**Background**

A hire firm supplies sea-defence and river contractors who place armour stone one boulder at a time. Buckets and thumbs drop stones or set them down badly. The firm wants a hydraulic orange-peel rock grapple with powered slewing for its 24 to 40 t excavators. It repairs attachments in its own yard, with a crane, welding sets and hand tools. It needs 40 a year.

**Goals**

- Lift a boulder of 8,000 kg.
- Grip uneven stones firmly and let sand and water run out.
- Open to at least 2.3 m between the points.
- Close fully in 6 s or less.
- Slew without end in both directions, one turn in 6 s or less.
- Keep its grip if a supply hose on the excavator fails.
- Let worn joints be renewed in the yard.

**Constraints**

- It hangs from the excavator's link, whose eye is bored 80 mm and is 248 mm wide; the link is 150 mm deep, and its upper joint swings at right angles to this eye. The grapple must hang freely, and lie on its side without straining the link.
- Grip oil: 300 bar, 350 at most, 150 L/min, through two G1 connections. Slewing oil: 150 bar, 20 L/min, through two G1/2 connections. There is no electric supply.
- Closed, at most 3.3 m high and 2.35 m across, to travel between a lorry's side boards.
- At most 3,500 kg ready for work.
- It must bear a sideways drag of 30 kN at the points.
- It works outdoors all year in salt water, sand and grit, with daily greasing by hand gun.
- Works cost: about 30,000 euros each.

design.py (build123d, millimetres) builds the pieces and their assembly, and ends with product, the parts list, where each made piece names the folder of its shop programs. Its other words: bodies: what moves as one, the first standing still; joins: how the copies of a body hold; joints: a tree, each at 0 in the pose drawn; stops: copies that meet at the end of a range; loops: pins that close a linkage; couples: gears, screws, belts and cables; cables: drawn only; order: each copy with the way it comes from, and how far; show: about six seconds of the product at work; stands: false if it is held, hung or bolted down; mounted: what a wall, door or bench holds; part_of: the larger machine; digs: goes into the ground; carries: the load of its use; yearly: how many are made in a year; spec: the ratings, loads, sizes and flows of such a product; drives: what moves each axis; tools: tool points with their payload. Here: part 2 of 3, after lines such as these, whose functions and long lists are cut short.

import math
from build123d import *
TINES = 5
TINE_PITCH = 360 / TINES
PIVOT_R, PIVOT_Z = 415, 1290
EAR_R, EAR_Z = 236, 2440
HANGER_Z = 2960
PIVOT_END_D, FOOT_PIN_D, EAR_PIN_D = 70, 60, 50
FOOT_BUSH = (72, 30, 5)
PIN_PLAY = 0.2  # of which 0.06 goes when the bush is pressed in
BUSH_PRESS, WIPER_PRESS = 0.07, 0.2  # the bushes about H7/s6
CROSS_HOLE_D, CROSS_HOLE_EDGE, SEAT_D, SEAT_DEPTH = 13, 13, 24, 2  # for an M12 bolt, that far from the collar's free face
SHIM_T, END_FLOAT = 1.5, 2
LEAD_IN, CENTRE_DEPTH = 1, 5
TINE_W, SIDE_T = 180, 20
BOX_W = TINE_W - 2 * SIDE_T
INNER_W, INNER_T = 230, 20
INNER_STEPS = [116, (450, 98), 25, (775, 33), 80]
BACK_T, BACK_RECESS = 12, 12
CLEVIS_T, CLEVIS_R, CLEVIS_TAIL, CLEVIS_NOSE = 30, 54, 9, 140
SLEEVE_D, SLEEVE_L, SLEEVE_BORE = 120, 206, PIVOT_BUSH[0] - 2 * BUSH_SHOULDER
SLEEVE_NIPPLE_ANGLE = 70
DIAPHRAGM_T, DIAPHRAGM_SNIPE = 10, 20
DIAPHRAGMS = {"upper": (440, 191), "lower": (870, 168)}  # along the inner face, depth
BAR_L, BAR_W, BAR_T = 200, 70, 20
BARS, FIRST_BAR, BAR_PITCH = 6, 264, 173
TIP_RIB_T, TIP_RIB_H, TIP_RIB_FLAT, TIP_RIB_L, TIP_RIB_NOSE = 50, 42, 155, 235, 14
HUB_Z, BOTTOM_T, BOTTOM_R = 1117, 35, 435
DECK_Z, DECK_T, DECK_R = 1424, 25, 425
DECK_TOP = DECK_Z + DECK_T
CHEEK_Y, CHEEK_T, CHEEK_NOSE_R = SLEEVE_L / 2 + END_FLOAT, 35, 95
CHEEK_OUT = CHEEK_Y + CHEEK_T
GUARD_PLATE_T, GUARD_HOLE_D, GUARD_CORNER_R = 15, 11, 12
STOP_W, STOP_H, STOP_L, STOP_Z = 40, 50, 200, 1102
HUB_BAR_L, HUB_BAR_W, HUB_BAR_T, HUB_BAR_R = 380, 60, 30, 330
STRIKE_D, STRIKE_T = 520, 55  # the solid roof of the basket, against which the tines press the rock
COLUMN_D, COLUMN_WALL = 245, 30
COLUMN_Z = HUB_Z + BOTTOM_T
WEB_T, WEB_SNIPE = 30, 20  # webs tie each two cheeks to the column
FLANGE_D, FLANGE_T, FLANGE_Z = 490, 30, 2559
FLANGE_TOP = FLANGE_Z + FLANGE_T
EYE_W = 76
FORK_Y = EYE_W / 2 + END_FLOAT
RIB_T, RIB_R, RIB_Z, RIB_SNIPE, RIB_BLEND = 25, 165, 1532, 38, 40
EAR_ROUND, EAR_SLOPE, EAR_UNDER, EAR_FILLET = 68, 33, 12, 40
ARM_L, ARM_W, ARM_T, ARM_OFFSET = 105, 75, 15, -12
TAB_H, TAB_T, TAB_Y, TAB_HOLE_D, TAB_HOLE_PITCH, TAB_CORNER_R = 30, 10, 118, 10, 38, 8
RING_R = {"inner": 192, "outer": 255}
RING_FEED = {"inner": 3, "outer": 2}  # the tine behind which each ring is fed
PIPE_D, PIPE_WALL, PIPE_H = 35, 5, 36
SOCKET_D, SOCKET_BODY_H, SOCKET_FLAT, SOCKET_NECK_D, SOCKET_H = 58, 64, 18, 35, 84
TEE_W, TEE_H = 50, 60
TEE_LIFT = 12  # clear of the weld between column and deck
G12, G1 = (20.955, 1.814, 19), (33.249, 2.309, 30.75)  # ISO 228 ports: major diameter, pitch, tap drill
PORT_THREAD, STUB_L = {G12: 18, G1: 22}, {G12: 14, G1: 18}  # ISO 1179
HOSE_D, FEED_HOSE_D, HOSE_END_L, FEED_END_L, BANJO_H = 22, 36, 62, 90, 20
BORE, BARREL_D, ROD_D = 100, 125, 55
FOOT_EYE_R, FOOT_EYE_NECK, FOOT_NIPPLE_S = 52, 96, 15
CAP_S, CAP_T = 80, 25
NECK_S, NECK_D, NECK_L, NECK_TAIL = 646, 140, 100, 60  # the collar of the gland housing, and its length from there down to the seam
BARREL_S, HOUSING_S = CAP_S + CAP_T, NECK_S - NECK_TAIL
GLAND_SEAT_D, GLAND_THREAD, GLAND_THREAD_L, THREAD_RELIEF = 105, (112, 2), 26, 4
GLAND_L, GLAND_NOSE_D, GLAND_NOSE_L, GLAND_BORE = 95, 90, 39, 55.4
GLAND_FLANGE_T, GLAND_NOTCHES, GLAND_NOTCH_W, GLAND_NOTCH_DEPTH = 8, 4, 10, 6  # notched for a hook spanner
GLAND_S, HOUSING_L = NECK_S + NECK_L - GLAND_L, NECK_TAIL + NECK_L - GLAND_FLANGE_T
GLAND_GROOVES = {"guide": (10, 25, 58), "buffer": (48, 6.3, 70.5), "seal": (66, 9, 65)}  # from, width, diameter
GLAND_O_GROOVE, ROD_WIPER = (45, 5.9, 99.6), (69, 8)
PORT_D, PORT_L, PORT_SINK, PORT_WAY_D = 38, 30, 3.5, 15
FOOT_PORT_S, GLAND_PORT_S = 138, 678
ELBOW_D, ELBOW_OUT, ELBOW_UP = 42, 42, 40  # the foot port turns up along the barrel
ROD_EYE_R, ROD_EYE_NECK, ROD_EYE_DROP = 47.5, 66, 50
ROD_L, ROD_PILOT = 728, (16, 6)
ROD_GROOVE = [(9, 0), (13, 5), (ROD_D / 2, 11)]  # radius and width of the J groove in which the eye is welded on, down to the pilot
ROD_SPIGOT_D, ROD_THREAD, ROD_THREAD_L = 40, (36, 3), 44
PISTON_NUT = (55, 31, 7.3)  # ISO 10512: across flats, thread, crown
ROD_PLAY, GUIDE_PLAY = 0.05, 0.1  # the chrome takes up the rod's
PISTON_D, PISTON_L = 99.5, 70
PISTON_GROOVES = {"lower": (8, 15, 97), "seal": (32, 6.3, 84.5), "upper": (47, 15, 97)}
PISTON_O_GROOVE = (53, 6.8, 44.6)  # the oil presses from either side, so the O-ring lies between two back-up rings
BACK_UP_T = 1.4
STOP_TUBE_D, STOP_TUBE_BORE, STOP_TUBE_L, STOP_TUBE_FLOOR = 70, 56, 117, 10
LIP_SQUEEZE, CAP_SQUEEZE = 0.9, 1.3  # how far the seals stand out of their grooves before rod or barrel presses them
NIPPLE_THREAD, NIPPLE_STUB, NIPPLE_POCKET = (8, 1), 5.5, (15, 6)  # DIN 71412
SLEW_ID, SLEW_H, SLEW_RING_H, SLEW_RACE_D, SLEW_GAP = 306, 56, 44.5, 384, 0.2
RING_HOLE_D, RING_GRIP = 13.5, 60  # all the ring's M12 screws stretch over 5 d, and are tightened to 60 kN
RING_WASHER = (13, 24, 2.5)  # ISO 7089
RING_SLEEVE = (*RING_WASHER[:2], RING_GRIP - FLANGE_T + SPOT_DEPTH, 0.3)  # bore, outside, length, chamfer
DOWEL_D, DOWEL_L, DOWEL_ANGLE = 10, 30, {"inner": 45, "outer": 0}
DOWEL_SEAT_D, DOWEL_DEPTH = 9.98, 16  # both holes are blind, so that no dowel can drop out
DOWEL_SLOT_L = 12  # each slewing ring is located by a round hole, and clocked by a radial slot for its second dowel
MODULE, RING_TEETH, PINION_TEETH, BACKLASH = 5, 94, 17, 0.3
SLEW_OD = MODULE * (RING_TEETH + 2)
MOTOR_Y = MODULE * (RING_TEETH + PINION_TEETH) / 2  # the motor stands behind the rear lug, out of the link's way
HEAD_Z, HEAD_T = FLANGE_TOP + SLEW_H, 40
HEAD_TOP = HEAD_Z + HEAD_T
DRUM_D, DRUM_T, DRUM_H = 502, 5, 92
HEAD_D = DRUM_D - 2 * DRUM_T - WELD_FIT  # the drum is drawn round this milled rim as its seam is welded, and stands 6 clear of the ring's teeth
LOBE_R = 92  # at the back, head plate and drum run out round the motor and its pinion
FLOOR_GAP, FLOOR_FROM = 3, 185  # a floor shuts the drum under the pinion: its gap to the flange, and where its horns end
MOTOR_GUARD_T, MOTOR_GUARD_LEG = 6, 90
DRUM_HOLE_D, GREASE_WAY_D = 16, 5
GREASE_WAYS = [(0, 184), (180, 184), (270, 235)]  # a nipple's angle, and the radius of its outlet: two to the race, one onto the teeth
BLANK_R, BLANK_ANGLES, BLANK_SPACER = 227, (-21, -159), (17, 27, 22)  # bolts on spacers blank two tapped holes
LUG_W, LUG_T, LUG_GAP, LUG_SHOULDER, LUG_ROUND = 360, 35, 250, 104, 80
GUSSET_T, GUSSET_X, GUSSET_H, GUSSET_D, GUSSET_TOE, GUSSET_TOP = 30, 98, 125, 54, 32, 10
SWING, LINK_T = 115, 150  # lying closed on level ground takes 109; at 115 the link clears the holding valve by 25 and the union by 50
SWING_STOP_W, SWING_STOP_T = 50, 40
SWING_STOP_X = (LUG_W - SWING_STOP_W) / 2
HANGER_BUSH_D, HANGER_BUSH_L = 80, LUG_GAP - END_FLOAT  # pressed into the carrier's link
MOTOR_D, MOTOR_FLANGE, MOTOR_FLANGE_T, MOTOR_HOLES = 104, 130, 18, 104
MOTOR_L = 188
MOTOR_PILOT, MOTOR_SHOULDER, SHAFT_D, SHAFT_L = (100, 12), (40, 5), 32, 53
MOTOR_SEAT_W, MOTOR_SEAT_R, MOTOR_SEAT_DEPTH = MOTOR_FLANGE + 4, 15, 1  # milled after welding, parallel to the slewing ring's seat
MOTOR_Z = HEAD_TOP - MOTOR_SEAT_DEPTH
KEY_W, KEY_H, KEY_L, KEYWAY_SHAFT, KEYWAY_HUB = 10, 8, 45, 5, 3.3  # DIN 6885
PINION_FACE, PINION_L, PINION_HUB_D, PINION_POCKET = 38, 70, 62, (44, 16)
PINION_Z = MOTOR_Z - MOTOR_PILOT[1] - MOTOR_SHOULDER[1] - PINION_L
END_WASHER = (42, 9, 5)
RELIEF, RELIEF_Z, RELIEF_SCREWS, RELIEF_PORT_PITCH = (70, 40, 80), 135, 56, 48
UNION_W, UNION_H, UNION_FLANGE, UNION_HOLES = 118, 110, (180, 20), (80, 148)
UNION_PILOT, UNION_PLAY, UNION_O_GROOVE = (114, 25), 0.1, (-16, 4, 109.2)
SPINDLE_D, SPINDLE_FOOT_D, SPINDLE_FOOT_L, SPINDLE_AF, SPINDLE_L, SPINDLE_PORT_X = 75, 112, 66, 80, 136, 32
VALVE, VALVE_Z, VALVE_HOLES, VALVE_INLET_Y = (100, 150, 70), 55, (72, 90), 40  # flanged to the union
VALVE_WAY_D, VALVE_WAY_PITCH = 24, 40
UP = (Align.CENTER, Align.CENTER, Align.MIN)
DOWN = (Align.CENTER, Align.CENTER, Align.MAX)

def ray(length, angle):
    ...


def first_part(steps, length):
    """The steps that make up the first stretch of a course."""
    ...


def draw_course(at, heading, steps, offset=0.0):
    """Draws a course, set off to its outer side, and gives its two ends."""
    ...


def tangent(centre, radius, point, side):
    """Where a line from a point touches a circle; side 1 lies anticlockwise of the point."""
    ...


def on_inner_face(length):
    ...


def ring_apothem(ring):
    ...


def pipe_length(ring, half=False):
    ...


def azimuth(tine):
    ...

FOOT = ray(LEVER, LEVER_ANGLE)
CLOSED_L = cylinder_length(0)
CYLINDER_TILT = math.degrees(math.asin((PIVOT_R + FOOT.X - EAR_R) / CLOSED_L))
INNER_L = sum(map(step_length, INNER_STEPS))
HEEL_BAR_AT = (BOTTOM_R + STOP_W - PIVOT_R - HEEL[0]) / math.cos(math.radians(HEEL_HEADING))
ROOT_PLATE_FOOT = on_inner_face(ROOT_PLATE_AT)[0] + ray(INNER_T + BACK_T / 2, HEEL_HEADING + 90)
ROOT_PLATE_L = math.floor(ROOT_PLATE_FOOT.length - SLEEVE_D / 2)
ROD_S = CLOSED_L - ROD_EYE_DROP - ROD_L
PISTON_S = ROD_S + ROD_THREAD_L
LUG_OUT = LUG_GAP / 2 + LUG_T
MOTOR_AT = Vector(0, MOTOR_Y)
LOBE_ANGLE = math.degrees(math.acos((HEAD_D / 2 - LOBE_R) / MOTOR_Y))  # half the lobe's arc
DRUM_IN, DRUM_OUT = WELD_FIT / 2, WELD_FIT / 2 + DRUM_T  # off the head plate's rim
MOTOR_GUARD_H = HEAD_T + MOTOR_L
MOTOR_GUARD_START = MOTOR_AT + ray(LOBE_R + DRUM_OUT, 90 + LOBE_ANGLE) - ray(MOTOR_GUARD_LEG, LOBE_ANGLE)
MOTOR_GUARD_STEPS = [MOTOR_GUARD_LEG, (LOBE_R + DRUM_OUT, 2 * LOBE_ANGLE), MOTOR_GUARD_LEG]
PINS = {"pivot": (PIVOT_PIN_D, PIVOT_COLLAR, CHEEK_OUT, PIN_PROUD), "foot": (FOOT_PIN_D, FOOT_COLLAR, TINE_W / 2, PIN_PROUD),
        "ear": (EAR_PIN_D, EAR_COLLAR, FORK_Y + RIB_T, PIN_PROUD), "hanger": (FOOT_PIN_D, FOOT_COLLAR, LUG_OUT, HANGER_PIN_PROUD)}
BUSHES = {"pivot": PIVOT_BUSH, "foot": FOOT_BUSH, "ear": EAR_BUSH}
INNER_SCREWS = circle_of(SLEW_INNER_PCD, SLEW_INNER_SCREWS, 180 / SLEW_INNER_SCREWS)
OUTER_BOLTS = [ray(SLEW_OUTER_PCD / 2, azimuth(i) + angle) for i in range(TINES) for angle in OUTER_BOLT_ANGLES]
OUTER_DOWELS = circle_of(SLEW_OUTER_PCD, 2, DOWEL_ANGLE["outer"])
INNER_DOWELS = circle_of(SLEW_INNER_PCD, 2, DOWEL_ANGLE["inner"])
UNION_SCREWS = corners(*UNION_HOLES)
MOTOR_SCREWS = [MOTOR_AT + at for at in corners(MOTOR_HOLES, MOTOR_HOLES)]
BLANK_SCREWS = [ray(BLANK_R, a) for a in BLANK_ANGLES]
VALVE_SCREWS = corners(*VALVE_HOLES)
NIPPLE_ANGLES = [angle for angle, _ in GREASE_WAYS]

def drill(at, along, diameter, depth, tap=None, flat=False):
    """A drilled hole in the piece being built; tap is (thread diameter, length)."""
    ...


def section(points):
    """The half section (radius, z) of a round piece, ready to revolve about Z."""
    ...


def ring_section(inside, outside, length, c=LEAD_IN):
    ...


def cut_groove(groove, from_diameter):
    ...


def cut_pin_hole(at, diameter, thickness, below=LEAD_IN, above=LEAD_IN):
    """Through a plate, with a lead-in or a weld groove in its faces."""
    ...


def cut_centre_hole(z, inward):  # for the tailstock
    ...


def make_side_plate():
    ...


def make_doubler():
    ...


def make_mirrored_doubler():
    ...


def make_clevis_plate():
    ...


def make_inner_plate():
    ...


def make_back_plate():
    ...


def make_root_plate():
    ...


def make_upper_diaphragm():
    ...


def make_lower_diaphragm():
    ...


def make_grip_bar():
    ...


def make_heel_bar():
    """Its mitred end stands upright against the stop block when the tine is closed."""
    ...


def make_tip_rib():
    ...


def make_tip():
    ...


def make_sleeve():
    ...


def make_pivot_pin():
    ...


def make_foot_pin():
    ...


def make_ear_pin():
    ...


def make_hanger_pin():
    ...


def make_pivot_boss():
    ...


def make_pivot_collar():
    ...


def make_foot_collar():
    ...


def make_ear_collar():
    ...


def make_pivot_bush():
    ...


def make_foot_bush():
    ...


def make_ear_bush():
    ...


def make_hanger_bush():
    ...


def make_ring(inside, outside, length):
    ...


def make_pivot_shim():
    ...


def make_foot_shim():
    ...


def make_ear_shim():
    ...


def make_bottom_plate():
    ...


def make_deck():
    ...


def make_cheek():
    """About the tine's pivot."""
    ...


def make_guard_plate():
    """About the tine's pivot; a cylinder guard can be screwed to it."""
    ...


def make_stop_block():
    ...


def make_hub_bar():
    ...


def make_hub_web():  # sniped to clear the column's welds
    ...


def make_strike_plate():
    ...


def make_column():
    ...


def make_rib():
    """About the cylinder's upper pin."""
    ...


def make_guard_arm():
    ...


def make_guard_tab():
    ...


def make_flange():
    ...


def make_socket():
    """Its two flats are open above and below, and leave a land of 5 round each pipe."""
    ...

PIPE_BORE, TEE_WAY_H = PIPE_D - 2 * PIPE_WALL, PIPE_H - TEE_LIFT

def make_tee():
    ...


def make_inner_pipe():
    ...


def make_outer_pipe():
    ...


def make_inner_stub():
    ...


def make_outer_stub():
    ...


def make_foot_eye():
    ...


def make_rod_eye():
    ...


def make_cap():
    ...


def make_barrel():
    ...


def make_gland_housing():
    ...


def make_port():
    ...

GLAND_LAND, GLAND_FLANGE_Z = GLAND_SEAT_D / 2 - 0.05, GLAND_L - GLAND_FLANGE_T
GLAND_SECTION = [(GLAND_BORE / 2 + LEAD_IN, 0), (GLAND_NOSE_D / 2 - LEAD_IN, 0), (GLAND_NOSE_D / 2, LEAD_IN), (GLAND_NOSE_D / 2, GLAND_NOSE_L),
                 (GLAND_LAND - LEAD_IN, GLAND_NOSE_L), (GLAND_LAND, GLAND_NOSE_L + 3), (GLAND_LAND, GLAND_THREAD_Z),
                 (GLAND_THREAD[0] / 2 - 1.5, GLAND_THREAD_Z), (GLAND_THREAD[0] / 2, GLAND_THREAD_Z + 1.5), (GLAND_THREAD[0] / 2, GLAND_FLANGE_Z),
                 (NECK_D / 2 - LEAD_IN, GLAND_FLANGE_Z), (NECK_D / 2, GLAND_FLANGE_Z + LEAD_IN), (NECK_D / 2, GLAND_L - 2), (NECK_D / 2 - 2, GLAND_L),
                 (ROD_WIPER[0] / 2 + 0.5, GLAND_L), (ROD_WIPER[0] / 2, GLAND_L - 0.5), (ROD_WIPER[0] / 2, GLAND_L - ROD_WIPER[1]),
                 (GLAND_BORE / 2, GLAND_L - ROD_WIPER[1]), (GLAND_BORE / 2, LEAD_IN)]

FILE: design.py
GLAND_RELIEF = (GLAND_FLANGE_Z - THREAD_RELIEF, THREAD_RELIEF, GLAND_THREAD[0] - 3)
GLAND_NOTCH_END = NECK_D / 2 - GLAND_NOTCH_DEPTH + GLAND_NOTCH_W / 2


def make_gland():
    with BuildPart() as gland:
        revolve(section(GLAND_SECTION), Axis.Z)
        for groove in GLAND_GROOVES.values():
            cut_groove(groove, ROD_D)
        cut_groove(GLAND_O_GROOVE, GLAND_SEAT_D)
        cut_groove(GLAND_RELIEF, GLAND_THREAD[0] + 1)
        with BuildSketch(Plane.XY.offset(GLAND_FLANGE_Z)), PolarLocations(GLAND_NOTCH_END + GLAND_NOTCH_W / 2, GLAND_NOTCHES):
            SlotCenterToCenter(GLAND_NOTCH_W, GLAND_NOTCH_W)
        extrude(amount=GLAND_FLANGE_T, mode=Mode.SUBTRACT)
    return gland.part


def make_piston():
    with BuildPart() as piston:
        revolve(section(ring_section(ROD_SPIGOT_D, PISTON_D, PISTON_L)), Axis.Z)
        for groove in PISTON_GROOVES.values():
            cut_groove(groove, BORE)
        cut_groove(PISTON_O_GROOVE, ROD_SPIGOT_D - 1)
    return piston.part


ROD_R, ROD_SPIGOT_R, ROD_SHOULDER = (ROD_D - ROD_PLAY) / 2, (ROD_SPIGOT_D - ROD_PLAY) / 2, ROD_THREAD_L + PISTON_L + STOP_TUBE_FLOOR
ROD_SECTION = [(0, 0), (ROD_THREAD[0] / 2 - 2, 0), (ROD_THREAD[0] / 2, 2), (ROD_THREAD[0] / 2, ROD_THREAD_L + 5), (ROD_SPIGOT_R, ROD_THREAD_L + 10),
               (ROD_SPIGOT_R, ROD_SHOULDER), (ROD_R - 1.5, ROD_SHOULDER), (ROD_R, ROD_SHOULDER + 5),
               *[(min(r, ROD_R), ROD_L - width) for r, width in ROD_GROOVE[::-1]],
               (ROD_PILOT[0] / 2 - 0.15, ROD_L), (ROD_PILOT[0] / 2 - 0.15, ROD_L + ROD_PILOT[1] - LEAD_IN),
               (ROD_PILOT[0] / 2 - 0.15 - LEAD_IN, ROD_L + ROD_PILOT[1]), (0, ROD_L + ROD_PILOT[1])]


def make_rod():
    with BuildPart() as rod:
        revolve(section(ROD_SECTION), Axis.Z)
        cut_centre_hole(0, 1)
    return rod.part


STOP_TUBE_SECTION = [*ring_section(ROD_SPIGOT_D, STOP_TUBE_D, STOP_TUBE_L)[:5], (STOP_TUBE_BORE / 2 + LEAD_IN, STOP_TUBE_L),
                     (STOP_TUBE_BORE / 2, STOP_TUBE_L - LEAD_IN), (STOP_TUBE_BORE / 2, STOP_TUBE_FLOOR), (ROD_SPIGOT_D / 2, STOP_TUBE_FLOOR),
                     (ROD_SPIGOT_D / 2, LEAD_IN)]


def make_stop_tube():  # spreads the rod's two guides at full stroke
    with BuildPart() as tube:
        revolve(section(STOP_TUBE_SECTION), Axis.Z)
    return tube.part


# ---- Head
RING_TAP_Z = RING_GRIP - SLEW_RING_H - RING_WASHER[2]  # up to here the inner ring's screws run free in the head plate
MOTOR_SEAT_Z = MOTOR_Z - HEAD_Z
# places, height of the thread's mouth, upward (1) or downward (-1), thread, tap drill, thread length, drilled depth
HEAD_TAPS = [(INNER_SCREWS, RING_TAP_Z, 1, 12, 10.2, 18, 21), (MOTOR_SCREWS, MOTOR_SEAT_Z, -1, 12, 10.2, 22, 27),
             (UNION_SCREWS, HEAD_T, -1, 12, 10.2, 22, 27), (BLANK_SCREWS, HEAD_T, -1, 16, 14, 22, 28)]
HEAD_NIPPLE_TAP = 8


def head_outline(offset=0.0):
    """The rim of the head plate, or a line that far outside it: round, and drawn out to the motor's lobe."""
    big, small = HEAD_D / 2 + offset, LOBE_R + offset
    (left, lobe_left), (right, lobe_right) = [(ray(big, angle), MOTOR_AT + ray(small, angle)) for angle in (90 + LOBE_ANGLE, 90 - LOBE_ANGLE)]
    with BuildSketch() as outline:
        with BuildLine():
            ThreePointArc(left, (0, -big), right)
            Line(right, lobe_right)
            ThreePointArc(lobe_right, (0, MOTOR_Y + small), lobe_left)
            Line(lobe_left, left)
        make_face()
    return outline.sketch


def make_head_plate():
    with BuildPart() as plate:
        extrude(head_outline(), HEAD_T, dir=(0, 0, 1))
        cut_pin_hole((0, 0), UNION_PILOT[0], HEAD_T)
        with BuildSketch(Plane.XY.offset(MOTOR_SEAT_Z)), Locations(MOTOR_AT):
            RectangleRounded(MOTOR_SEAT_W, MOTOR_SEAT_W, MOTOR_SEAT_R)
        extrude(amount=MOTOR_SEAT_DEPTH, mode=Mode.SUBTRACT)
        cut_pin_hole(MOTOR_AT, MOTOR_PILOT[0], MOTOR_SEAT_Z, below=0)
        for at in INNER_SCREWS:
            drill(at, (0, 0, 1), RING_HOLE_D, RING_TAP_Z)
        for places, z, sense, thread, core, length, depth in HEAD_TAPS:
            for at in places:
                drill(at + Vector(0, 0, z), (0, 0, sense), core, depth, (thread, length))
        for at in INNER_DOWELS:
            drill(at, (0, 0, 1), DOWEL_SEAT_D, DOWEL_DEPTH)
        for angle, radius in GREASE_WAYS:
            rim, inward = ray(HEAD_D / 2, angle) + Vector(0, 0, HEAD_T / 2), -ray(1, angle)
            drill(rim, inward, NIPPLE_THREAD[0] - NIPPLE_THREAD[1], HEAD_D / 2 - radius + GREASE_WAY_D, (NIPPLE_THREAD[0], HEAD_NIPPLE_TAP))
            drill(ray(radius, angle), (0, 0, 1), GREASE_WAY_D, HEAD_T / 2)
    return plate.part


def make_drum():
    """Rolled, with its seam in the middle of a flank."""
    with BuildPart() as drum:
        with BuildSketch():
            add(head_outline(DRUM_OUT))
            add(head_outline(DRUM_IN), mode=Mode.SUBTRACT)
        extrude(amount=DRUM_H)
        for angle in NIPPLE_ANGLES:
            drill(ray(DRUM_D / 2, angle) + Vector(0, 0, DRUM_H - HEAD_T / 2), -ray(1, angle), DRUM_HOLE_D, 2 * DRUM_T, flat=True)
    return drum.part


def make_drum_floor():  # it covers half of the drum's edge, for a corner weld
    with BuildPart() as floor:
        with BuildSketch():
            add(head_outline(DRUM_IN + DRUM_T / 2))
            Circle(FLANGE_D / 2 + FLOOR_GAP, mode=Mode.SUBTRACT)
            split(bisect_by=Plane((0, FLOOR_FROM, 0), z_dir=(0, 1, 0)))
        extrude(amount=DRUM_T)
    return floor.part


def make_motor_guard():  # lapped on the drum's lobe, and open toward the lug for the hoses
    with BuildPart() as guard:
        with BuildSketch():
            with BuildLine():
                face = draw_course(MOTOR_GUARD_START, LOBE_ANGLE, MOTOR_GUARD_STEPS)
                back = draw_course(MOTOR_GUARD_START, LOBE_ANGLE, MOTOR_GUARD_STEPS, MOTOR_GUARD_T)
                Line(face[0], back[0])
                Line(face[1], back[1])
            make_face()
        extrude(amount=MOTOR_GUARD_H)
    return guard.part


def make_lug():
    """About the hanger pin."""
    base = HEAD_TOP - HANGER_Z
    shoulder = Vector(LUG_W / 2, base + LUG_SHOULDER)
    touch = tangent((0, 0), LUG_ROUND, shoulder, 1)
    with BuildPart() as lug:
        with BuildSketch():
            with BuildLine():
                Polyline(touch, shoulder, (LUG_W / 2, base), (-LUG_W / 2, base), (-shoulder.X, shoulder.Y), (-touch.X, touch.Y))
                ThreePointArc((-touch.X, touch.Y), (0, LUG_ROUND), touch)
            make_face()
        extrude(amount=LUG_T)
        cut_pin_hole((0, 0), FOOT_PIN_D, LUG_T)
    return lug.part


def make_gusset():
    with BuildPart() as gusset:
        with BuildSketch():
            Polygon((0, 0), (GUSSET_D, 0), (GUSSET_D, GUSSET_TOE), (GUSSET_TOP, GUSSET_H), (0, GUSSET_H), align=None)
        extrude(amount=GUSSET_T)
    return gusset.part


def link_flank(x):
    """The height above the head plate of the link's underside at full swing, that far from the pin."""
    return HANGER_Z - HEAD_TOP + (x * math.cos(math.radians(SWING)) - LINK_T / 2) / math.sin(math.radians(SWING))


def make_swing_stop():  # a post beside a lug, its top sawn to the slope of the link
    half = SWING_STOP_W / 2
    with BuildPart() as stop:
        with BuildSketch(Plane.XZ):
            Polygon((-half, 0), (half, 0), (half, link_flank(SWING_STOP_X + half)), (-half, link_flank(SWING_STOP_X - half)), align=None)
        extrude(amount=SWING_STOP_T / 2, both=True)
    return stop.part


def make_ring_sleeve():
    with BuildPart() as sleeve:
        revolve(section(ring_section(*RING_SLEEVE)), Axis.Z)
    return sleeve.part


def make_bolt_spacer():
    return make_ring(*BLANK_SPACER)


def gear_outline(teeth, root, tip, thickness, root_fillet=0.0):
    """20 degree involute teeth of that thickness on the pitch circle, the first on +x."""
    pitch = MODULE * teeth / 2
    base = pitch * math.cos(math.radians(20))
    involute = lambda r: math.tan(math.acos(base / r)) - math.acos(base / r)
    half = lambda r: math.degrees(thickness / 2 / pitch + involute(pitch) - involute(max(r, base)))
    start = max(root, base)
    radii = [start + (tip - start) * f for f in (0, 0.15, 0.4, 0.7, 1)]
    with BuildSketch() as gear:
        with BuildLine():
            for k in range(teeth):
                mid = k * 360 / teeth
                for side in (-1, 1):
                    flank = [ray(r, mid + side * half(r)) for r in radii]
                    if start > root:
                        Spline(flank)
                        Line(ray(root, mid + side * half(root)), flank[0])
                    else:
                        ThreePointArc(flank[0], flank[2], flank[4])
                RadiusArc(ray(tip, mid + half(tip)), ray(tip, mid - half(tip)), tip)
                RadiusArc(ray(root, mid + 360 / teeth - half(root)), ray(root, mid + half(root)), root)
        make_face()
        if root_fillet:
            fillet([v for v in gear.vertices() if Vector(v).length < root + 0.01], root_fillet)
    return gear.sketch


PINION_TIP, PINION_ROOT = MODULE * (PINION_TEETH / 2 + 1), MODULE * (PINION_TEETH / 2 - 1.25)
PINION_SECTION = [(PINION_POCKET[0] / 2, 0), (PINION_TIP - LEAD_IN, 0), (PINION_TIP, LEAD_IN), (PINION_TIP, PINION_FACE), (PINION_HUB_D / 2, PINION_FACE),
                  (PINION_HUB_D / 2, PINION_L - LEAD_IN), (PINION_HUB_D / 2 - LEAD_IN, PINION_L), (SHAFT_D / 2 + LEAD_IN, PINION_L),
                  (SHAFT_D / 2, PINION_L - LEAD_IN), (SHAFT_D / 2, PINION_POCKET[1]), (PINION_POCKET[0] / 2, PINION_POCKET[1])]


def make_pinion():
    with BuildPart() as pinion:
        revolve(section(PINION_SECTION), Axis.Z)
        extrude(gear_outline(PINION_TEETH, PINION_ROOT, PINION_TIP, math.pi * MODULE / 2 - BACKLASH, 0.5 * MODULE), PINION_L,
                dir=(0, 0, 1), mode=Mode.INTERSECT)
        Box(SHAFT_D / 2 + KEYWAY_HUB, KEY_W, PINION_L, align=(Align.MIN, Align.CENTER, Align.MIN), mode=Mode.SUBTRACT)
    return pinion.part


def make_end_washer():
    return make_ring(END_WASHER[1], END_WASHER[0], END_WASHER[2])


# ---- Bought parts
SLEW_TAP = 24
SLEW_ROLLER = 16


def roller_row(z, play=0.0):
    r, reach = SLEW_RACE_D / 2, SLEW_ROLLER / math.sqrt(2) + play
    return section([(r - reach, z), (r, z - reach), (r + reach, z), (r, z + reach)])


def dowel_holes(ring, places, z):
    hole, slot = places
    with BuildSketch(Plane.XY.offset(z)) as holes:
        with Locations(hole):
            Circle(DOWEL_D / 2)
        with Locations(slot):
            SlotOverall(DOWEL_SLOT_L, DOWEL_D, rotation=DOWEL_ANGLE[ring])
    return holes.sketch


def make_slewing_outer():
    with BuildPart() as ring:
        extrude(gear_outline(RING_TEETH, MODULE * (RING_TEETH / 2 - 1.25), SLEW_OD / 2, math.pi * MODULE / 2 - BACKLASH), SLEW_RING_H, dir=(0, 0, 1))
        Hole((SLEW_RACE_D + SLEW_GAP) / 2)
        revolve(roller_row(SLEW_H / 2, SLEW_GAP), Axis.Z, mode=Mode.SUBTRACT)
        with Locations(OUTER_BOLTS):
            Cylinder(12 / 2, SLEW_TAP, align=UP, mode=Mode.SUBTRACT)
        extrude(dowel_holes("outer", OUTER_DOWELS, 0), DOWEL_DEPTH, mode=Mode.SUBTRACT)
    return ring.part


def make_slewing_inner():
    with BuildPart() as ring:
        revolve(section(ring_section(SLEW_ID, SLEW_RACE_D, SLEW_RING_H)), Axis.Z)
        revolve(roller_row(SLEW_RING_H - SLEW_H / 2), Axis.Z)
        with Locations(INNER_SCREWS):
            Hole(RING_HOLE_D / 2)
        extrude(dowel_holes("inner", INNER_DOWELS, SLEW_RING_H), -DOWEL_DEPTH, mode=Mode.SUBTRACT)
        for angle, radius in GREASE_WAYS[:2]:
            drill(ray(radius, angle) + Vector(0, 0, SLEW_RING_H), (0, 0, -1), GREASE_WAY_D, SLEW_RING_H / 2)
    return ring.part


RELIEF_HOLES = [Vector(0, MOTOR_D / 2, RELIEF_Z + side * RELIEF_SCREWS / 2) for side in (-1, 1)]
RELIEF_PORTS = [Vector(RELIEF[0] / 2, (MOTOR_D + RELIEF[1]) / 2, RELIEF_Z + side * RELIEF_PORT_PITCH / 2) for side in (-1, 1)]
RELIEF_GRIP = RELIEF[1] - 8


def make_motor():
    with BuildPart() as motor:
        with BuildSketch():
            RectangleRounded(MOTOR_FLANGE, MOTOR_FLANGE, 13)
            with GridLocations(MOTOR_HOLES, MOTOR_HOLES, 2, 2):
                Circle(13.5 / 2, mode=Mode.SUBTRACT)
        extrude(amount=MOTOR_FLANGE_T)
        Cylinder(MOTOR_D / 2, MOTOR_L, align=UP)
        chamfer(motor.edges().group_by(Axis.Z)[-1], 6)
        with Locations((0, MOTOR_D / 4, RELIEF_Z)):
            Box(RELIEF[0], MOTOR_D / 2, RELIEF[2])
        Cylinder(MOTOR_PILOT[0] / 2 - 0.03, MOTOR_PILOT[1], align=DOWN)
        drill((0, 0, -MOTOR_PILOT[1]), (0, 0, 1), MOTOR_SHOULDER[0] + 0.05, 2 * MOTOR_SHOULDER[0], flat=True)
        for at in RELIEF_HOLES:
            drill(at, (0, -1, 0), 8, 18, flat=True)
    return motor.part


def make_motor_shaft():
    """From its shoulder."""
    with BuildPart() as shaft:
        Cylinder(SHAFT_D / 2 - 0.01, SHAFT_L, align=DOWN)
        chamfer(shaft.edges().group_by(Axis.Z)[0], LEAD_IN)
        Cylinder(MOTOR_SHOULDER[0] / 2, MOTOR_SHOULDER[1] + 2 * MOTOR_SHOULDER[0], align=UP)
        with BuildSketch(Plane.YZ.offset(SHAFT_D / 2 - KEYWAY_SHAFT)):
            with Locations((0, -SHAFT_L / 2)):
                SlotOverall(KEY_L, KEY_W, rotation=90)
        extrude(amount=KEY_H, mode=Mode.SUBTRACT)
        drill((0, 0, -SHAFT_L), (0, 0, 1), 8, 20, flat=True)
    return shaft.part


def make_key():
    with BuildPart() as key:
        with BuildSketch(Plane.YZ):
            SlotOverall(KEY_L, KEY_W, rotation=90)
        extrude(amount=KEY_H)
    return key.part


def make_relief_block():
    """About the motor that it is screwed to."""
    with BuildPart() as block:
        with Locations((0, (MOTOR_D + RELIEF[1]) / 2, RELIEF_Z)):
            Box(*RELIEF)
        for at in RELIEF_HOLES:
            drill(at, (0, 1, 0), 9, RELIEF[1], flat=True)
            drill(at + Vector(0, RELIEF_GRIP), (0, 1, 0), 15, RELIEF[1], flat=True)
        for at in RELIEF_PORTS:
            drill(at, (-1, 0, 0), G12[0], PORT_THREAD[G12], flat=True)
    return block.part


SPINDLE_PORTS = [Vector(side * SPINDLE_PORT_X, 0, -SPINDLE_L) for side in (-1, 1)]
SPINDLE_TOP = UNION_H - 12
SPINDLE_COLLAR = (88, 10)
VALVE_FACE = Pos(-UNION_W / 2, 0, VALVE_Z) * Rot(0, -90, 0)  # on the union: z outward, x up
VALVE_WAYS = [Vector(side * VALVE_WAY_PITCH / 2, 0) for side in (-1, 1)]
VALVE_INLETS = [Vector(0, side * VALVE_INLET_Y, VALVE[2]) for side in (-1, 1)]
VALVE_TAPS, VALVE_TAP, VALVE_GRIP = [(VALVE_FACE * Pos(at)).position for at in VALVE_SCREWS], 24, VALVE[2] - 10


def make_union_housing():
    """About the face that stands on the head plate."""
    with BuildPart() as housing:
        Box(UNION_W, UNION_W, UNION_H, align=UP)
        chamfer(housing.edges().group_by(Axis.Z)[-1], 2)
        with BuildSketch():
            Rectangle(UNION_W, UNION_FLANGE[0])
            with Locations(UNION_SCREWS):
                Circle(13.5 / 2, mode=Mode.SUBTRACT)
        extrude(amount=UNION_FLANGE[1])
        Cylinder((UNION_PILOT[0] - UNION_PLAY) / 2, UNION_PILOT[1], align=DOWN)
        chamfer(housing.edges().group_by(Axis.Z)[0], LEAD_IN)
        cut_groove(UNION_O_GROOVE, UNION_PILOT[0])
        drill((0, 0, SPINDLE_TOP + 0.05), (0, 0, -1), SPINDLE_D + 0.05, SPINDLE_L, flat=True)
        drill((0, 0, -0.05), (0, 0, 1), SPINDLE_COLLAR[0] + 0.5, SPINDLE_COLLAR[1] + 0.1, flat=True)
        for at in VALVE_TAPS:
            drill(at, (1, 0, 0), 10, VALVE_TAP, flat=True)
        for at in VALVE_WAYS:
            drill((VALVE_FACE * Pos(at)).position, (1, 0, 0), VALVE_WAY_D, UNION_W / 2, flat=True)
    return housing.part


def make_union_spindle():
    with BuildPart() as spindle:
        with BuildSketch(Plane.XY.offset(-SPINDLE_L)):
            Circle(SPINDLE_FOOT_D / 2)
            Rectangle(2 * SPINDLE_FOOT_D, SPINDLE_AF, mode=Mode.INTERSECT)
        extrude(amount=SPINDLE_FOOT_L)
        chamfer(spindle.edges().group_by(Axis.Z)[0], 2)
        with Locations((0, 0, -SPINDLE_L)):
            Cylinder(SPINDLE_D / 2, SPINDLE_L + SPINDLE_TOP, align=UP)
        Cylinder(SPINDLE_COLLAR[0] / 2, SPINDLE_COLLAR[1], align=UP)
        for at in SPINDLE_PORTS:
            drill(at, (0, 0, 1), G1[0], PORT_THREAD[G1], flat=True)
    return spindle.part

def make_valve():
    with BuildPart() as valve:
        Box(*VALVE, align=UP)
        for at in VALVE_SCREWS:
            drill(at, (0, 0, 1), 11, VALVE[2], flat=True)
            drill(at + Vector(0, 0, VALVE_GRIP), (0, 0, 1), 18, VALVE[2], flat=True)
        for at in VALVE_WAYS:
            drill(at, (0, 0, 1), VALVE_WAY_D, VALVE_WAY_D, flat=True)
        for at in VALVE_INLETS:
            drill(at, (0, 0, -1), G1[0], PORT_THREAD[G1], flat=True)
    return valve.part


def hexagon(across_flats):
    with BuildSketch() as outline:
        RegularPolygon(across_flats / 2, 6, major_radius=False)
    return outline.sketch


def make_fitting(port, across_flats, tail_d, length, bore):
    """A straight hose end or adaptor; its origin is the face that bears on the port."""
    with BuildPart() as fitting:
        Cylinder(port[0] / 2, STUB_L[port], align=DOWN)
        extrude(hexagon(across_flats), 12)
        Cylinder(tail_d / 2, length, align=UP)
        Hole(bore / 2)
    return fitting.part


def make_banjo():
    """A banjo hose end; the hose leaves along +x."""
    with BuildPart() as banjo:
        Cylinder(G12[0] / 2, STUB_L[G12], align=DOWN)
        Cylinder(17, 2 * BANJO_H - 6, align=UP)
        extrude(hexagon(24), 2 * BANJO_H + 2)
        with Locations(Plane.YZ.shift_origin((0, 0, BANJO_H - 2))):
            Cylinder(HOSE_D / 2 + 3, HOSE_END_L, align=UP)
        drill((0, 0, -STUB_L[G12]), (0, 0, 1), 12, STUB_L[G12] + BANJO_H + 6, flat=True)
        drill((0, 0, BANJO_H - 2), (1, 0, 0), 11, HOSE_END_L, flat=True)
    return banjo.part


ELBOW_MOUTH = (ELBOW_UP, 0, ELBOW_OUT)


def make_foot_elbow():
    """It stands in the barrel's port seat; its thread opens toward +x."""
    with BuildPart() as elbow:
        with BuildSketch(Plane.XY.offset(ELBOW_OUT)):
            with BuildLine():
                Polyline((0, ELBOW_D / 2), (ELBOW_UP - 2, ELBOW_D / 2), (ELBOW_UP, ELBOW_D / 2 - 2), (ELBOW_UP, 0), (-ELBOW_D / 2, 0))
                RadiusArc((-ELBOW_D / 2, 0), (0, ELBOW_D / 2), ELBOW_D / 2)
            make_face()
        revolve(axis=Axis(ELBOW_MOUTH, (1, 0, 0)))
        Cylinder(PORT_D / 2, ELBOW_OUT, align=UP)
        drill((0, 0, 0), (0, 0, 1), PORT_WAY_D, ELBOW_OUT)
        drill(ELBOW_MOUTH, (-1, 0, 0), G12[2], ELBOW_UP + 4, (G12[0], PORT_THREAD[G12]))
    return elbow.part


def make_nipple():
    with BuildPart() as nipple:
        Cylinder(NIPPLE_THREAD[0] / 2, NIPPLE_STUB, align=DOWN)
        extrude(hexagon(9), 3)
        revolve(section([(0, 3), (3.2, 3), (2.4, 6), (3.25, 8), (2, 10.5), (0, 10.5)]), Axis.Z)
    return nipple.part


def make_u_seal(shaft, groove):
    """Its lips face the oil, at z = 0."""
    a, b, h = shaft / 2, groove[2] / 2, groove[1] - 0.2
    with BuildPart() as seal:
        revolve(section([(a + 0.2, h), (b, h), (b, 0), (b - 1, 0), ((a + b) / 2, h / 2), (a + 1, 0), (a - LIP_SQUEEZE, 1)]), Axis.Z)
    return seal.part


def make_capped_seal(running, groove):
    """A flat cap on the running face, with its rubber energiser on the groove's floor."""
    w, away = groove[1] - 0.2, math.copysign(1, groove[2] - running)
    cap, back, floor = running / 2 - CAP_SQUEEZE * away, running / 2 + 2 * away, groove[2] / 2
    with BuildPart() as seal:
        revolve(section([(cap, 0), (back, 0), (floor, w / 3), (floor, 2 * w / 3), (back, w), (cap, w)]), Axis.Z)
    return seal.part


def make_guide_ring(running, groove):
    return make_ring(*sorted((groove[2], running)), groove[1] - 0.2)


def make_wiper(shaft, seat, width):
    """Its lip faces the dirt, at z = width."""
    a, b = shaft / 2, (seat + WIPER_PRESS) / 2
    with BuildPart() as wiper:
        revolve(section([(a + 0.5, 0), (b, 0), (b, width), (b - 1.5, width), ((a + b) / 2, width / 2), (a + 0.6, width), (a - LIP_SQUEEZE, width - 1)]), Axis.Z)
    return wiper.part


def make_pin_wiper(kind):
    seat, _, width = BUSHES[kind]
    return make_wiper(PINS[kind][0] - PIN_PLAY, seat, width)


def make_o_ring(bore, cord):
    with BuildPart() as ring:
        Torus((bore + cord) / 2, cord / 2)
    return ring.part


HEXAGONS = {12: (18, 7.5), 16: (24, 10)}  # across flats, height of the head
CAP_HEADS = {8: (13, 6), 10: (16, 8), 12: (18, 10)}  # head, key


def make_hex_bolt(d, length):
    with BuildPart() as bolt:
        extrude(hexagon(HEXAGONS[d][0]), HEXAGONS[d][1])
        Cylinder(d / 2, length, align=DOWN)
    return bolt.part


def make_cap_screw(d, length):
    head, key = CAP_HEADS[d]
    with BuildPart() as screw:
        Cylinder(head / 2, d, align=UP)
        Cylinder(d / 2, length, align=DOWN)
        extrude(Pos(0, 0, d) * hexagon(key), -0.55 * d, mode=Mode.SUBTRACT)
    return screw.part


def make_nut(d, across_flats, height, crown):
    with BuildPart() as nut:
        extrude(hexagon(across_flats), height)
        Cylinder(across_flats / 2 - 0.6, height + crown, align=UP)
        Hole(d / 2)
    return nut.part


def make_dowel():
    with BuildPart() as dowel:
        Cylinder(DOWEL_D / 2, DOWEL_L, align=UP)
        chamfer(dowel.edges().filter_by(GeomType.CIRCLE), LEAD_IN)
    return dowel.part


# ---- Places. Each tine has its own frame: x outward, y across, z up.
SIDES = (1, -1)
LIMBS = [Rot(0, 0, azimuth(i)) for i in range(TINES)]
UPRIGHT, FLIP = Rot(90, 0, 0), Rot(180, 0, 0)
PIVOT = Pos(PIVOT_R, 0, PIVOT_Z) * UPRIGHT
FOOT_PIN = PIVOT * Pos(FOOT)
EAR = Pos(EAR_R, 0, EAR_Z) * UPRIGHT
HANGER = Pos(0, 0, HANGER_Z) * UPRIGHT
CYLINDER = Pos(PIVOT_R + FOOT.X, 0, PIVOT_Z + FOOT.Y) * Rot(0, -CYLINDER_TILT, 0)
FOOT_EYE, ROD_EYE = CYLINDER * UPRIGHT, CYLINDER * Pos(0, 0, CLOSED_L) * UPRIGHT
GLAND, PISTON = CYLINDER * Pos(0, 0, GLAND_S), CYLINDER * Pos(0, 0, PISTON_S)
PISTON_BACK_UPS = [PISTON * Pos(0, 0, z) for z in (PISTON_O_GROOVE[0], sum(PISTON_O_GROOVE[:2]) - BACK_UP_T)]
OUTWARD = Rot(0, 90, 0)
FOOT_PORT = CYLINDER * Rot(0, 0, 90) * Pos(BARREL_D / 2 - PORT_SINK, 0, FOOT_PORT_S) * OUTWARD * Rot(0, 0, 180)
GLAND_PORT = CYLINDER * Pos(NECK_D / 2 - PORT_SINK, 0, GLAND_PORT_S) * OUTWARD * Rot(0, 0, -90)
SLEEVE = PIVOT * Rot(0, 0, SLEEVE_NIPPLE_ANGLE)
GUARD_SEAT = EAR * Rot(0, 0, -EAR_SLOPE) * Pos(ARM_OFFSET, EAR_ROUND)
MOTOR = Pos(0, MOTOR_Y, MOTOR_Z) * Rot(0, 0, 180)  # its relief block lies toward the lug, between the gussets
PINION = Pos(0, MOTOR_Y, PINION_Z) * Rot(0, 0, -90)
SHAFT = PINION * Pos(0, 0, PINION_L)
UNION = Pos(0, 0, HEAD_TOP)
VALVE_AT = UNION * VALVE_FACE
WEB = Rot(0, 0, TINE_PITCH / 2) * Pos(COLUMN_D / 2, WEB_T / 2, COLUMN_Z) * UPRIGHT
# each pin's frame: z along the pin, x along its cross bolt
PIN_AXES = {"pivot": PIVOT, "foot": FOOT_PIN * Rot(0, 0, 55), "ear": EAR, "hanger": HANGER * Rot(0, 0, 90)}


def each(*places):
    return [limb * place for limb in LIMBS for place in places]


def pair(axis, inside, thickness):
    """Two plates or rings on an axis, their inner faces that far from the middle."""
    return [axis * Pos(0, 0, -inside - thickness), axis * Pos(0, 0, inside)]


def on_face(length, lift=0.0):
    """On the tine's inner face: x toward the tip, z toward the load."""
    at, heading = on_inner_face(length)
    return PIVOT * Location(at, heading) * UPRIGHT * Pos(0, 0, lift)


def bar_place(k):
    length = FIRST_BAR + k * BAR_PITCH
    radius = first_part(INNER_STEPS, length)[-1][0]
    return on_face(length, radius - math.sqrt(radius ** 2 - (BAR_W / 2) ** 2))


def diaphragm_place(which):
    length, depth = DIAPHRAGMS[which]
    return on_face(length, -INNER_T - depth / 2) * OUTWARD * Pos(0, 0, -DIAPHRAGM_T / 2)


ROOT_PLATE = (PIVOT * Rot(0, 0, math.degrees(math.atan2(ROOT_PLATE_FOOT.Y, ROOT_PLATE_FOOT.X)))
              * Pos((SLEEVE_D + ROOT_PLATE_L) / 2, BACK_T / 2) * UPRIGHT)


def pin_place(kind):
    return PIN_AXES[kind] * Pos(0, 0, -PINS[kind][2])


def collar_place(kind):
    return PIN_AXES[kind] * Pos(0, 0, PINS[kind][2])


def cross_place(kind, side):
    outside, width = PINS[kind][1]
    return collar_place(kind) * Pos(side * (outside / 2 - SEAT_DEPTH), 0, width - CROSS_HOLE_EDGE) * Rot(0, side * 90, 0)


def bush_places(kind, width):
    _, length, wiper = BUSHES[kind]
    return pair(PIN_AXES[kind], width / 2 - wiper - length, length)


def wiper_places(kind, width):
    return [PIN_AXES[kind] * turn * Pos(0, 0, width / 2 - BUSHES.get(kind, FOOT_BUSH)[2]) for turn in (FLIP, Location())]


def shim_places(kind, width):
    return pair(PIN_AXES[kind], width / 2 + END_FLOAT - SHIM_T, SHIM_T)


def socket_place(ring):
    return Rot(0, 0, TINE_PITCH / 2) * Pos(RING_R[ring], 0, DECK_TOP)


def tee_place(ring):
    return LIMBS[RING_FEED[ring]] * Pos(ring_apothem(ring), 0, DECK_TOP + TEE_LIFT)


def pipe_places(ring):
    place = Pos(ring_apothem(ring), pipe_length(ring) / 2, DECK_TOP + PIPE_H) * UPRIGHT
    return [limb * place for i, limb in enumerate(LIMBS) if i != RING_FEED[ring]]


def stub_places(ring):
    return pair(tee_place(ring) * Pos(0, 0, TEE_WAY_H) * UPRIGHT, TEE_W / 2, pipe_length(ring, True))


def swing_stop_places(side):
    """One against each lug, under the flank of the link that has swung to that side."""
    return [Pos(side * SWING_STOP_X, lug * (LUG_GAP - SWING_STOP_T) / 2, HEAD_TOP) * Rot(0, 0, 90 - side * 90) for lug in SIDES]


HOSE_ENDS = each(*[socket_place(ring) * Pos(0, 0, SOCKET_H) for ring in RING_R])
FOOT_ENDS, BANJOS = each(FOOT_PORT * Pos(ELBOW_MOUTH) * OUTWARD), each(GLAND_PORT * Pos(0, 0, PORT_L))
FEED_ENDS = [*[UNION * Pos(at) * FLIP * Rot(0, 0, 30) for at in SPINDLE_PORTS], *[tee_place(ring) * Pos(0, 0, TEE_H) * Rot(0, 0, 30) for ring in RING_R]]
NIPPLES = [*each(SLEEVE * Pos(SLEEVE_D / 2 - NIPPLE_POCKET[1]) * OUTWARD, FOOT_EYE * Pos(FOOT_EYE_R - NIPPLE_POCKET[1], FOOT_NIPPLE_S) * OUTWARD,
                 ROD_EYE * Pos(ROD_EYE_R - NIPPLE_POCKET[1]) * OUTWARD),
           *[Rot(0, 0, angle) * Pos(HEAD_D / 2, 0, HEAD_Z + HEAD_T / 2) * OUTWARD for angle in NIPPLE_ANGLES]]
BOLT_L = {"pivot": 130, "foot": 110, "ear": 100}


def copies(piece, places):
    return [place * piece for place in places]


def at_height(points, z, turn=Location()):
    return [Pos(p) * Pos(0, 0, z) * turn for p in points]


if __name__ == "__main__":
    assembly = Compound(children=[
        HANGER * Pos(0, 0, -HANGER_BUSH_L / 2) * make_hanger_bush(),  # Hanger bush-1
        Pos(0, 0, HEAD_Z) * make_head_plate(),  # Head plate-1
        Pos(0, 0, HEAD_TOP - DRUM_H) * make_drum(),  # Drum-1
        Pos(0, 0, HEAD_TOP - DRUM_H - DRUM_T) * make_drum_floor(),  # Drum floor-1
        Pos(0, 0, HEAD_Z) * make_motor_guard(),  # Motor guard-1
        *copies(make_lug(), pair(HANGER, LUG_GAP / 2, LUG_T)),  # Lug
        *copies(make_gusset(), [Rot(0, 0, s * 90) * Pos(LUG_OUT, x * GUSSET_X + GUSSET_T / 2, HEAD_TOP) * UPRIGHT for s in SIDES for x in SIDES]),  # Gusset
        *copies(make_swing_stop(), swing_stop_places(1) + swing_stop_places(-1)),  # Swing stop
        pin_place("hanger") * make_hanger_pin(),  # Hanger pin-1
        Pos(0, 0, HEAD_Z - SLEW_RING_H) * make_slewing_inner(),  # Slewing inner ring-1
        Pos(0, 0, FLANGE_TOP) * make_slewing_outer(),  # Slewing outer ring-1
        *copies(make_ring(*RING_WASHER), at_height(INNER_SCREWS, HEAD_Z - SLEW_RING_H, FLIP)),  # Ring washer
        *copies(make_hex_bolt(12, 75), at_height(INNER_SCREWS, HEAD_Z + RING_TAP_Z - RING_GRIP, FLIP)),  # Inner ring screw
        *copies(make_ring_sleeve(), at_height(OUTER_BOLTS, FLANGE_TOP - RING_GRIP)),  # Ring sleeve
        *copies(make_hex_bolt(12, 80), at_height(OUTER_BOLTS, FLANGE_TOP - RING_GRIP, FLIP)),  # Outer ring bolt
        *copies(make_dowel(), at_height(INNER_DOWELS, HEAD_Z - DOWEL_L / 2) + at_height(OUTER_DOWELS, FLANGE_TOP - DOWEL_L / 2)),  # Dowel
        *copies(make_bolt_spacer(), at_height(BLANK_SCREWS, HEAD_TOP)),  # Bolt spacer
        *copies(make_hex_bolt(16, 40), at_height(BLANK_SCREWS, HEAD_TOP + BLANK_SPACER[2], Rot(0, 0, 30))),  # Blanking bolt
        MOTOR * make_motor(),  # Slew motor-1
        SHAFT * make_motor_shaft(),  # Motor shaft-1
        SHAFT * Pos(SHAFT_D / 2 - KEYWAY_SHAFT, 0, -SHAFT_L / 2) * make_key(),  # Key-1
        PINION * make_pinion(),  # Pinion-1
        PINION * Pos(0, 0, PINION_POCKET[1] - END_WASHER[2]) * make_end_washer(),  # End washer-1
        PINION * Pos(0, 0, PINION_POCKET[1] - END_WASHER[2]) * FLIP * make_cap_screw(8, 20),  # Pinion screw-1
        *copies(make_cap_screw(12, 35), at_height(MOTOR_SCREWS, MOTOR_Z + MOTOR_FLANGE_T)),  # Motor screw
        MOTOR * make_relief_block(),  # Relief block-1
        *copies(make_cap_screw(8, 45), [MOTOR * Pos(at) * Pos(0, RELIEF_GRIP) * Rot(-90, 0, 0) for at in RELIEF_HOLES]),  # Relief screw
        *copies(make_fitting(G12, 27, 20, 26, 12), [MOTOR * Pos(at) * OUTWARD for at in RELIEF_PORTS]),  # Slew inlet
        UNION * make_union_housing(),  # Union housing-1
        UNION * make_union_spindle(),  # Union spindle-1
        UNION * Pos(0, 0, UNION_O_GROOVE[0] + UNION_O_GROOVE[1] / 2) * make_o_ring(109, 3),  # Union O-ring-1
        *copies(make_cap_screw(12, 35), at_height(UNION_SCREWS, HEAD_TOP + UNION_FLANGE[1])),  # Union screw
        VALVE_AT * make_valve(),  # Holding valve-1
        *copies(make_cap_screw(10, 80), [VALVE_AT * place for place in at_height(VALVE_SCREWS, VALVE_GRIP)]),  # Valve screw
        *copies(make_fitting(G1, 41, 36, 34, 22), [VALVE_AT * Pos(at) for at in VALVE_INLETS]),  # Grip inlet

        Pos(0, 0, FLANGE_Z) * make_flange(),  # Flange-1
        Pos(0, 0, COLUMN_Z) * make_column(),  # Column-1
        *copies(make_rib(), each(*pair(EAR, FORK_Y, RIB_T))),  # Rib
        *copies(make_guard_arm(), each(*[GUARD_SEAT * Pos(0, 0, -s * (FORK_Y + ARM_L / 2)) * Rot(-90, 0, 0) for s in SIDES])),  # Guard arm
        *copies(make_guard_tab(), each(*pair(GUARD_SEAT * Pos(0, ARM_T), TAB_Y, TAB_T))),  # Guard tab
        Pos(0, 0, DECK_Z) * make_deck(),  # Deck-1
        Pos(0, 0, HUB_Z) * make_bottom_plate(),  # Bottom plate-1
        *copies(make_cheek(), each(*pair(PIVOT, CHEEK_Y, CHEEK_T))),  # Cheek
        *copies(make_hub_web(), each(WEB)),  # Hub web
        *copies(make_guard_plate(), each(*pair(PIVOT, CHEEK_OUT, GUARD_PLATE_T))),  # Guard plate
        *copies(make_stop_block(), each(Pos(BOTTOM_R + STOP_W / 2, 0, STOP_Z))),  # Stop block
        *copies(make_hub_bar(), each(Pos(HUB_BAR_R, 0, HUB_Z - HUB_BAR_T))),  # Hub bar
        Pos(0, 0, HUB_Z - STRIKE_T) * make_strike_plate(),  # Strike plate-1
        *copies(make_socket(), each(socket_place("inner"), socket_place("outer"))),  # Socket
        *copies(make_tee(), [tee_place(ring) for ring in RING_R]),  # Tee
        *copies(make_inner_pipe(), pipe_places("inner")),  # Inner pipe
        *copies(make_outer_pipe(), pipe_places("outer")),  # Outer pipe
        *copies(make_inner_stub(), stub_places("inner")),  # Inner stub
        *copies(make_outer_stub(), stub_places("outer")),  # Outer stub
        *copies(make_fitting(G12, 27, HOSE_D + 5, HOSE_END_L, 11), HOSE_ENDS + FOOT_ENDS),  # Hose end
        *copies(make_fitting(G1, 41, FEED_HOSE_D + 4, FEED_END_L, 22), FEED_ENDS),  # Feed hose end

        *copies(make_side_plate(), each(*pair(PIVOT, BOX_W / 2, SIDE_T))),  # Side plate
        *copies(make_inner_plate(), each(PIVOT)),  # Inner plate
        *copies(make_back_plate(), each(PIVOT)),  # Back plate
        *copies(make_root_plate(), each(ROOT_PLATE)),  # Root plate
        *copies(make_upper_diaphragm(), each(diaphragm_place("upper"))),  # Upper diaphragm
        *copies(make_lower_diaphragm(), each(diaphragm_place("lower"))),  # Lower diaphragm
        *copies(make_doubler(), each(PIVOT * Pos(0, 0, TINE_W / 2))),  # Doubler
        *copies(make_mirrored_doubler(), each(PIVOT * Pos(0, 0, -TINE_W / 2))),  # Mirrored doubler
        *copies(make_clevis_plate(), each(*pair(PIVOT, FORK_Y, CLEVIS_T))),  # Clevis plate
        *copies(make_sleeve(), each(SLEEVE * Pos(0, 0, -SLEEVE_L / 2))),  # Sleeve
        *copies(make_grip_bar(), each(*[bar_place(k) for k in range(BARS)])),  # Grip bar
        *copies(make_heel_bar(), each(on_face(HEEL_BAR_AT))),  # Heel bar
        *copies(make_tip_rib(), each(PIVOT * Pos(0, 0, -TIP_RIB_T / 2))),  # Tip rib
        *copies(make_tip(), each(on_face(INNER_L))),  # Tip

        *copies(make_foot_eye(), each(FOOT_EYE)),  # Foot eye
        *copies(make_cap(), each(CYLINDER * Pos(0, 0, CAP_S))),  # Cap
        *copies(make_barrel(), each(CYLINDER * Pos(0, 0, BARREL_S) * Rot(0, 0, 90))),  # Barrel
        *copies(make_gland_housing(), each(CYLINDER * Pos(0, 0, HOUSING_S))),  # Gland housing
        *copies(make_port(), each(GLAND_PORT)),  # Port
        *copies(make_foot_elbow(), each(FOOT_PORT)),  # Foot elbow
        *copies(make_banjo(), BANJOS),  # Banjo
        *copies(make_gland(), each(GLAND)),  # Gland
        *copies(make_guide_ring(ROD_D + GUIDE_PLAY, GLAND_GROOVES["guide"]), each(GLAND * Pos(0, 0, GLAND_GROOVES["guide"][0]))),  # Rod guide ring
        *copies(make_capped_seal(ROD_D, GLAND_GROOVES["buffer"]), each(GLAND * Pos(0, 0, GLAND_GROOVES["buffer"][0]))),  # Buffer seal
        *copies(make_u_seal(ROD_D, GLAND_GROOVES["seal"]), each(GLAND * Pos(0, 0, GLAND_GROOVES["seal"][0]))),  # Rod seal
        *copies(make_wiper(ROD_D, *ROD_WIPER), each(GLAND * Pos(0, 0, GLAND_L - ROD_WIPER[1]))),  # Rod wiper
        *copies(make_o_ring(99, 3.5), each(GLAND * Pos(0, 0, GLAND_O_GROOVE[0] + 2.25))),  # Gland O-ring
        *copies(make_ring(GLAND_O_GROOVE[2], GLAND_SEAT_D, BACK_UP_T), each(GLAND * Pos(0, 0, sum(GLAND_O_GROOVE[:2]) - BACK_UP_T))),  # Back-up ring
        *copies(make_rod(), each(CYLINDER * Pos(0, 0, ROD_S))),  # Rod
        *copies(make_rod_eye(), each(ROD_EYE)),  # Rod eye
        *copies(make_stop_tube(), each(PISTON * Pos(0, 0, PISTON_L))),  # Stop tube
        *copies(make_piston(), each(PISTON)),  # Piston
        *copies(make_capped_seal(BORE, PISTON_GROOVES["seal"]), each(PISTON * Pos(0, 0, PISTON_GROOVES["seal"][0]))),  # Piston seal
        *copies(make_guide_ring(BORE - GUIDE_PLAY, PISTON_GROOVES["lower"]), each(*[PISTON * Pos(0, 0, PISTON_GROOVES[g][0]) for g in ("lower", "upper")])),  # Wear ring
        *copies(make_o_ring(39, 3), each(PISTON * Pos(0, 0, PISTON_O_GROOVE[0] + PISTON_O_GROOVE[1] / 2))),  # Piston O-ring
        *copies(make_ring(ROD_SPIGOT_D, PISTON_O_GROOVE[2], BACK_UP_T), each(*PISTON_BACK_UPS)),  # Piston back-up ring
        *copies(make_nut(ROD_THREAD[0], *PISTON_NUT), each(PISTON * FLIP)),  # Piston nut

        *copies(make_pivot_pin(), each(pin_place("pivot"))),  # Pivot pin
        *copies(make_foot_pin(), each(pin_place("foot"))),  # Foot pin
        *copies(make_ear_pin(), each(pin_place("ear"))),  # Ear pin
        *copies(make_pivot_boss(), each(pin_place("pivot") * FLIP)),  # Pivot boss
        *copies(make_pivot_collar(), each(collar_place("pivot"))),  # Pivot collar
        *copies(make_foot_collar(), each(collar_place("foot")) + [collar_place("hanger")]),  # Foot collar
        *copies(make_ear_collar(), each(collar_place("ear"))),  # Ear collar
        *copies(make_hex_bolt(12, BOLT_L["pivot"]), each(cross_place("pivot", 1))),  # Pivot bolt
        *copies(make_hex_bolt(12, BOLT_L["foot"]), each(cross_place("foot", 1)) + [cross_place("hanger", 1)]),  # Foot bolt
        *copies(make_hex_bolt(12, BOLT_L["ear"]), each(cross_place("ear", 1))),  # Ear bolt
        *copies(make_nut(12, 18, 10.8, 3.6), each(*[cross_place(kind, -1) for kind in BUSHES]) + [cross_place("hanger", -1)]),  # Locknut
        *copies(make_pivot_bush(), each(*bush_places("pivot", SLEEVE_L))),  # Pivot bush
        *copies(make_foot_bush(), each(*bush_places("foot", EYE_W))),  # Foot bush
        *copies(make_ear_bush(), each(*bush_places("ear", EYE_W))),  # Ear bush
        *copies(make_pin_wiper("pivot"), each(*wiper_places("pivot", SLEEVE_L))),  # Pivot wiper
        *copies(make_pin_wiper("foot"), each(*wiper_places("foot", EYE_W)) + wiper_places("hanger", HANGER_BUSH_L)),  # Foot wiper
        *copies(make_pin_wiper("ear"), each(*wiper_places("ear", EYE_W))),  # Ear wiper
        *copies(make_pivot_shim(), each(*shim_places("pivot", SLEEVE_L))),  # Pivot shim
        *copies(make_foot_shim(), each(*shim_places("foot", EYE_W))),  # Foot shim
        *copies(make_ear_shim(), each(*shim_places("ear", EYE_W))),  # Ear shim
        *copies(make_nipple(), NIPPLES),  # Grease nipple
    ])


# ---- The product
YELLOW = "#e3a412 paint"
S355, WEAR, CRMO, CASE = "structural steel S355", "wear steel 450 HB", "alloy steel 42CrMo4", "case-hardening steel 16MnCr5"
# Bar of 42CrMo4 comes quenched and tempered; so do the cast tips, before they are welded on.


def made(material, finish, *names):
    return {name: {"folder": name.lower().replace(" ", "_"), "material": material, "finish": finish} for name in names}


def thread(male, size, start, along, length):
    start = Vector(start)
    return {"male": male, "d": size[0], "pitch": size[1], "from": list(start), "to": list(start + Vector(along) * length)}


def unit(name, grams, finish="zinc steel", material="steel", threads=()):
    return {"bought": name, "grams": grams, "finish": finish, "material": material, "threads": list(threads)}


def seal(name, grams, material="TPU", finish="blue plastic"):
    return {"bought": name, "grams": grams, "finish": finish, "material": material}


def stub(size, length=None):
    return [thread(True, size, (0, 0, 0), (0, 0, -1), length or STUB_L[size])]


def ports(size, places, along):
    return [thread(False, size, at, along, PORT_THREAD[size]) for at in places]


SLEWING_RING = f"crossed roller slewing ring bearing {SLEW_OD} x {SLEW_ID} x {SLEW_H}, sealed, hardened outer teeth m{MODULE} z{RING_TEETH}, drilled to order"
MOTOR_NAME = "orbital hydraulic motor 200 cm3, 610 N m at 210 bar, 32 mm keyed shaft"
UNION_NAME = "hydraulic rotary union, two passages of 24 mm with G1 outlets, 350 bar, 250 L/min"
pieces = {
    **made(S355, YELLOW, "Head plate", "Drum", "Drum floor", "Motor guard", "Lug", "Gusset", "Swing stop", "Bolt spacer", "Flange", "Column", "Rib",
           "Guard arm", "Guard tab", "Deck", "Bottom plate", "Cheek", "Guard plate", "Stop block", "Hub bar", "Hub web", "Strike plate", "Socket", "Tee",
           "Inner pipe", "Outer pipe", "Inner stub", "Outer stub", "Root plate", "Upper diaphragm", "Lower diaphragm", "Doubler", "Mirrored doubler",
           "Clevis plate", "Sleeve", "Heel bar", "Foot eye", "Cap", "Barrel", "Gland housing", "Port", "Rod eye",
           "Pivot boss", "Pivot collar", "Foot collar", "Ear collar"),
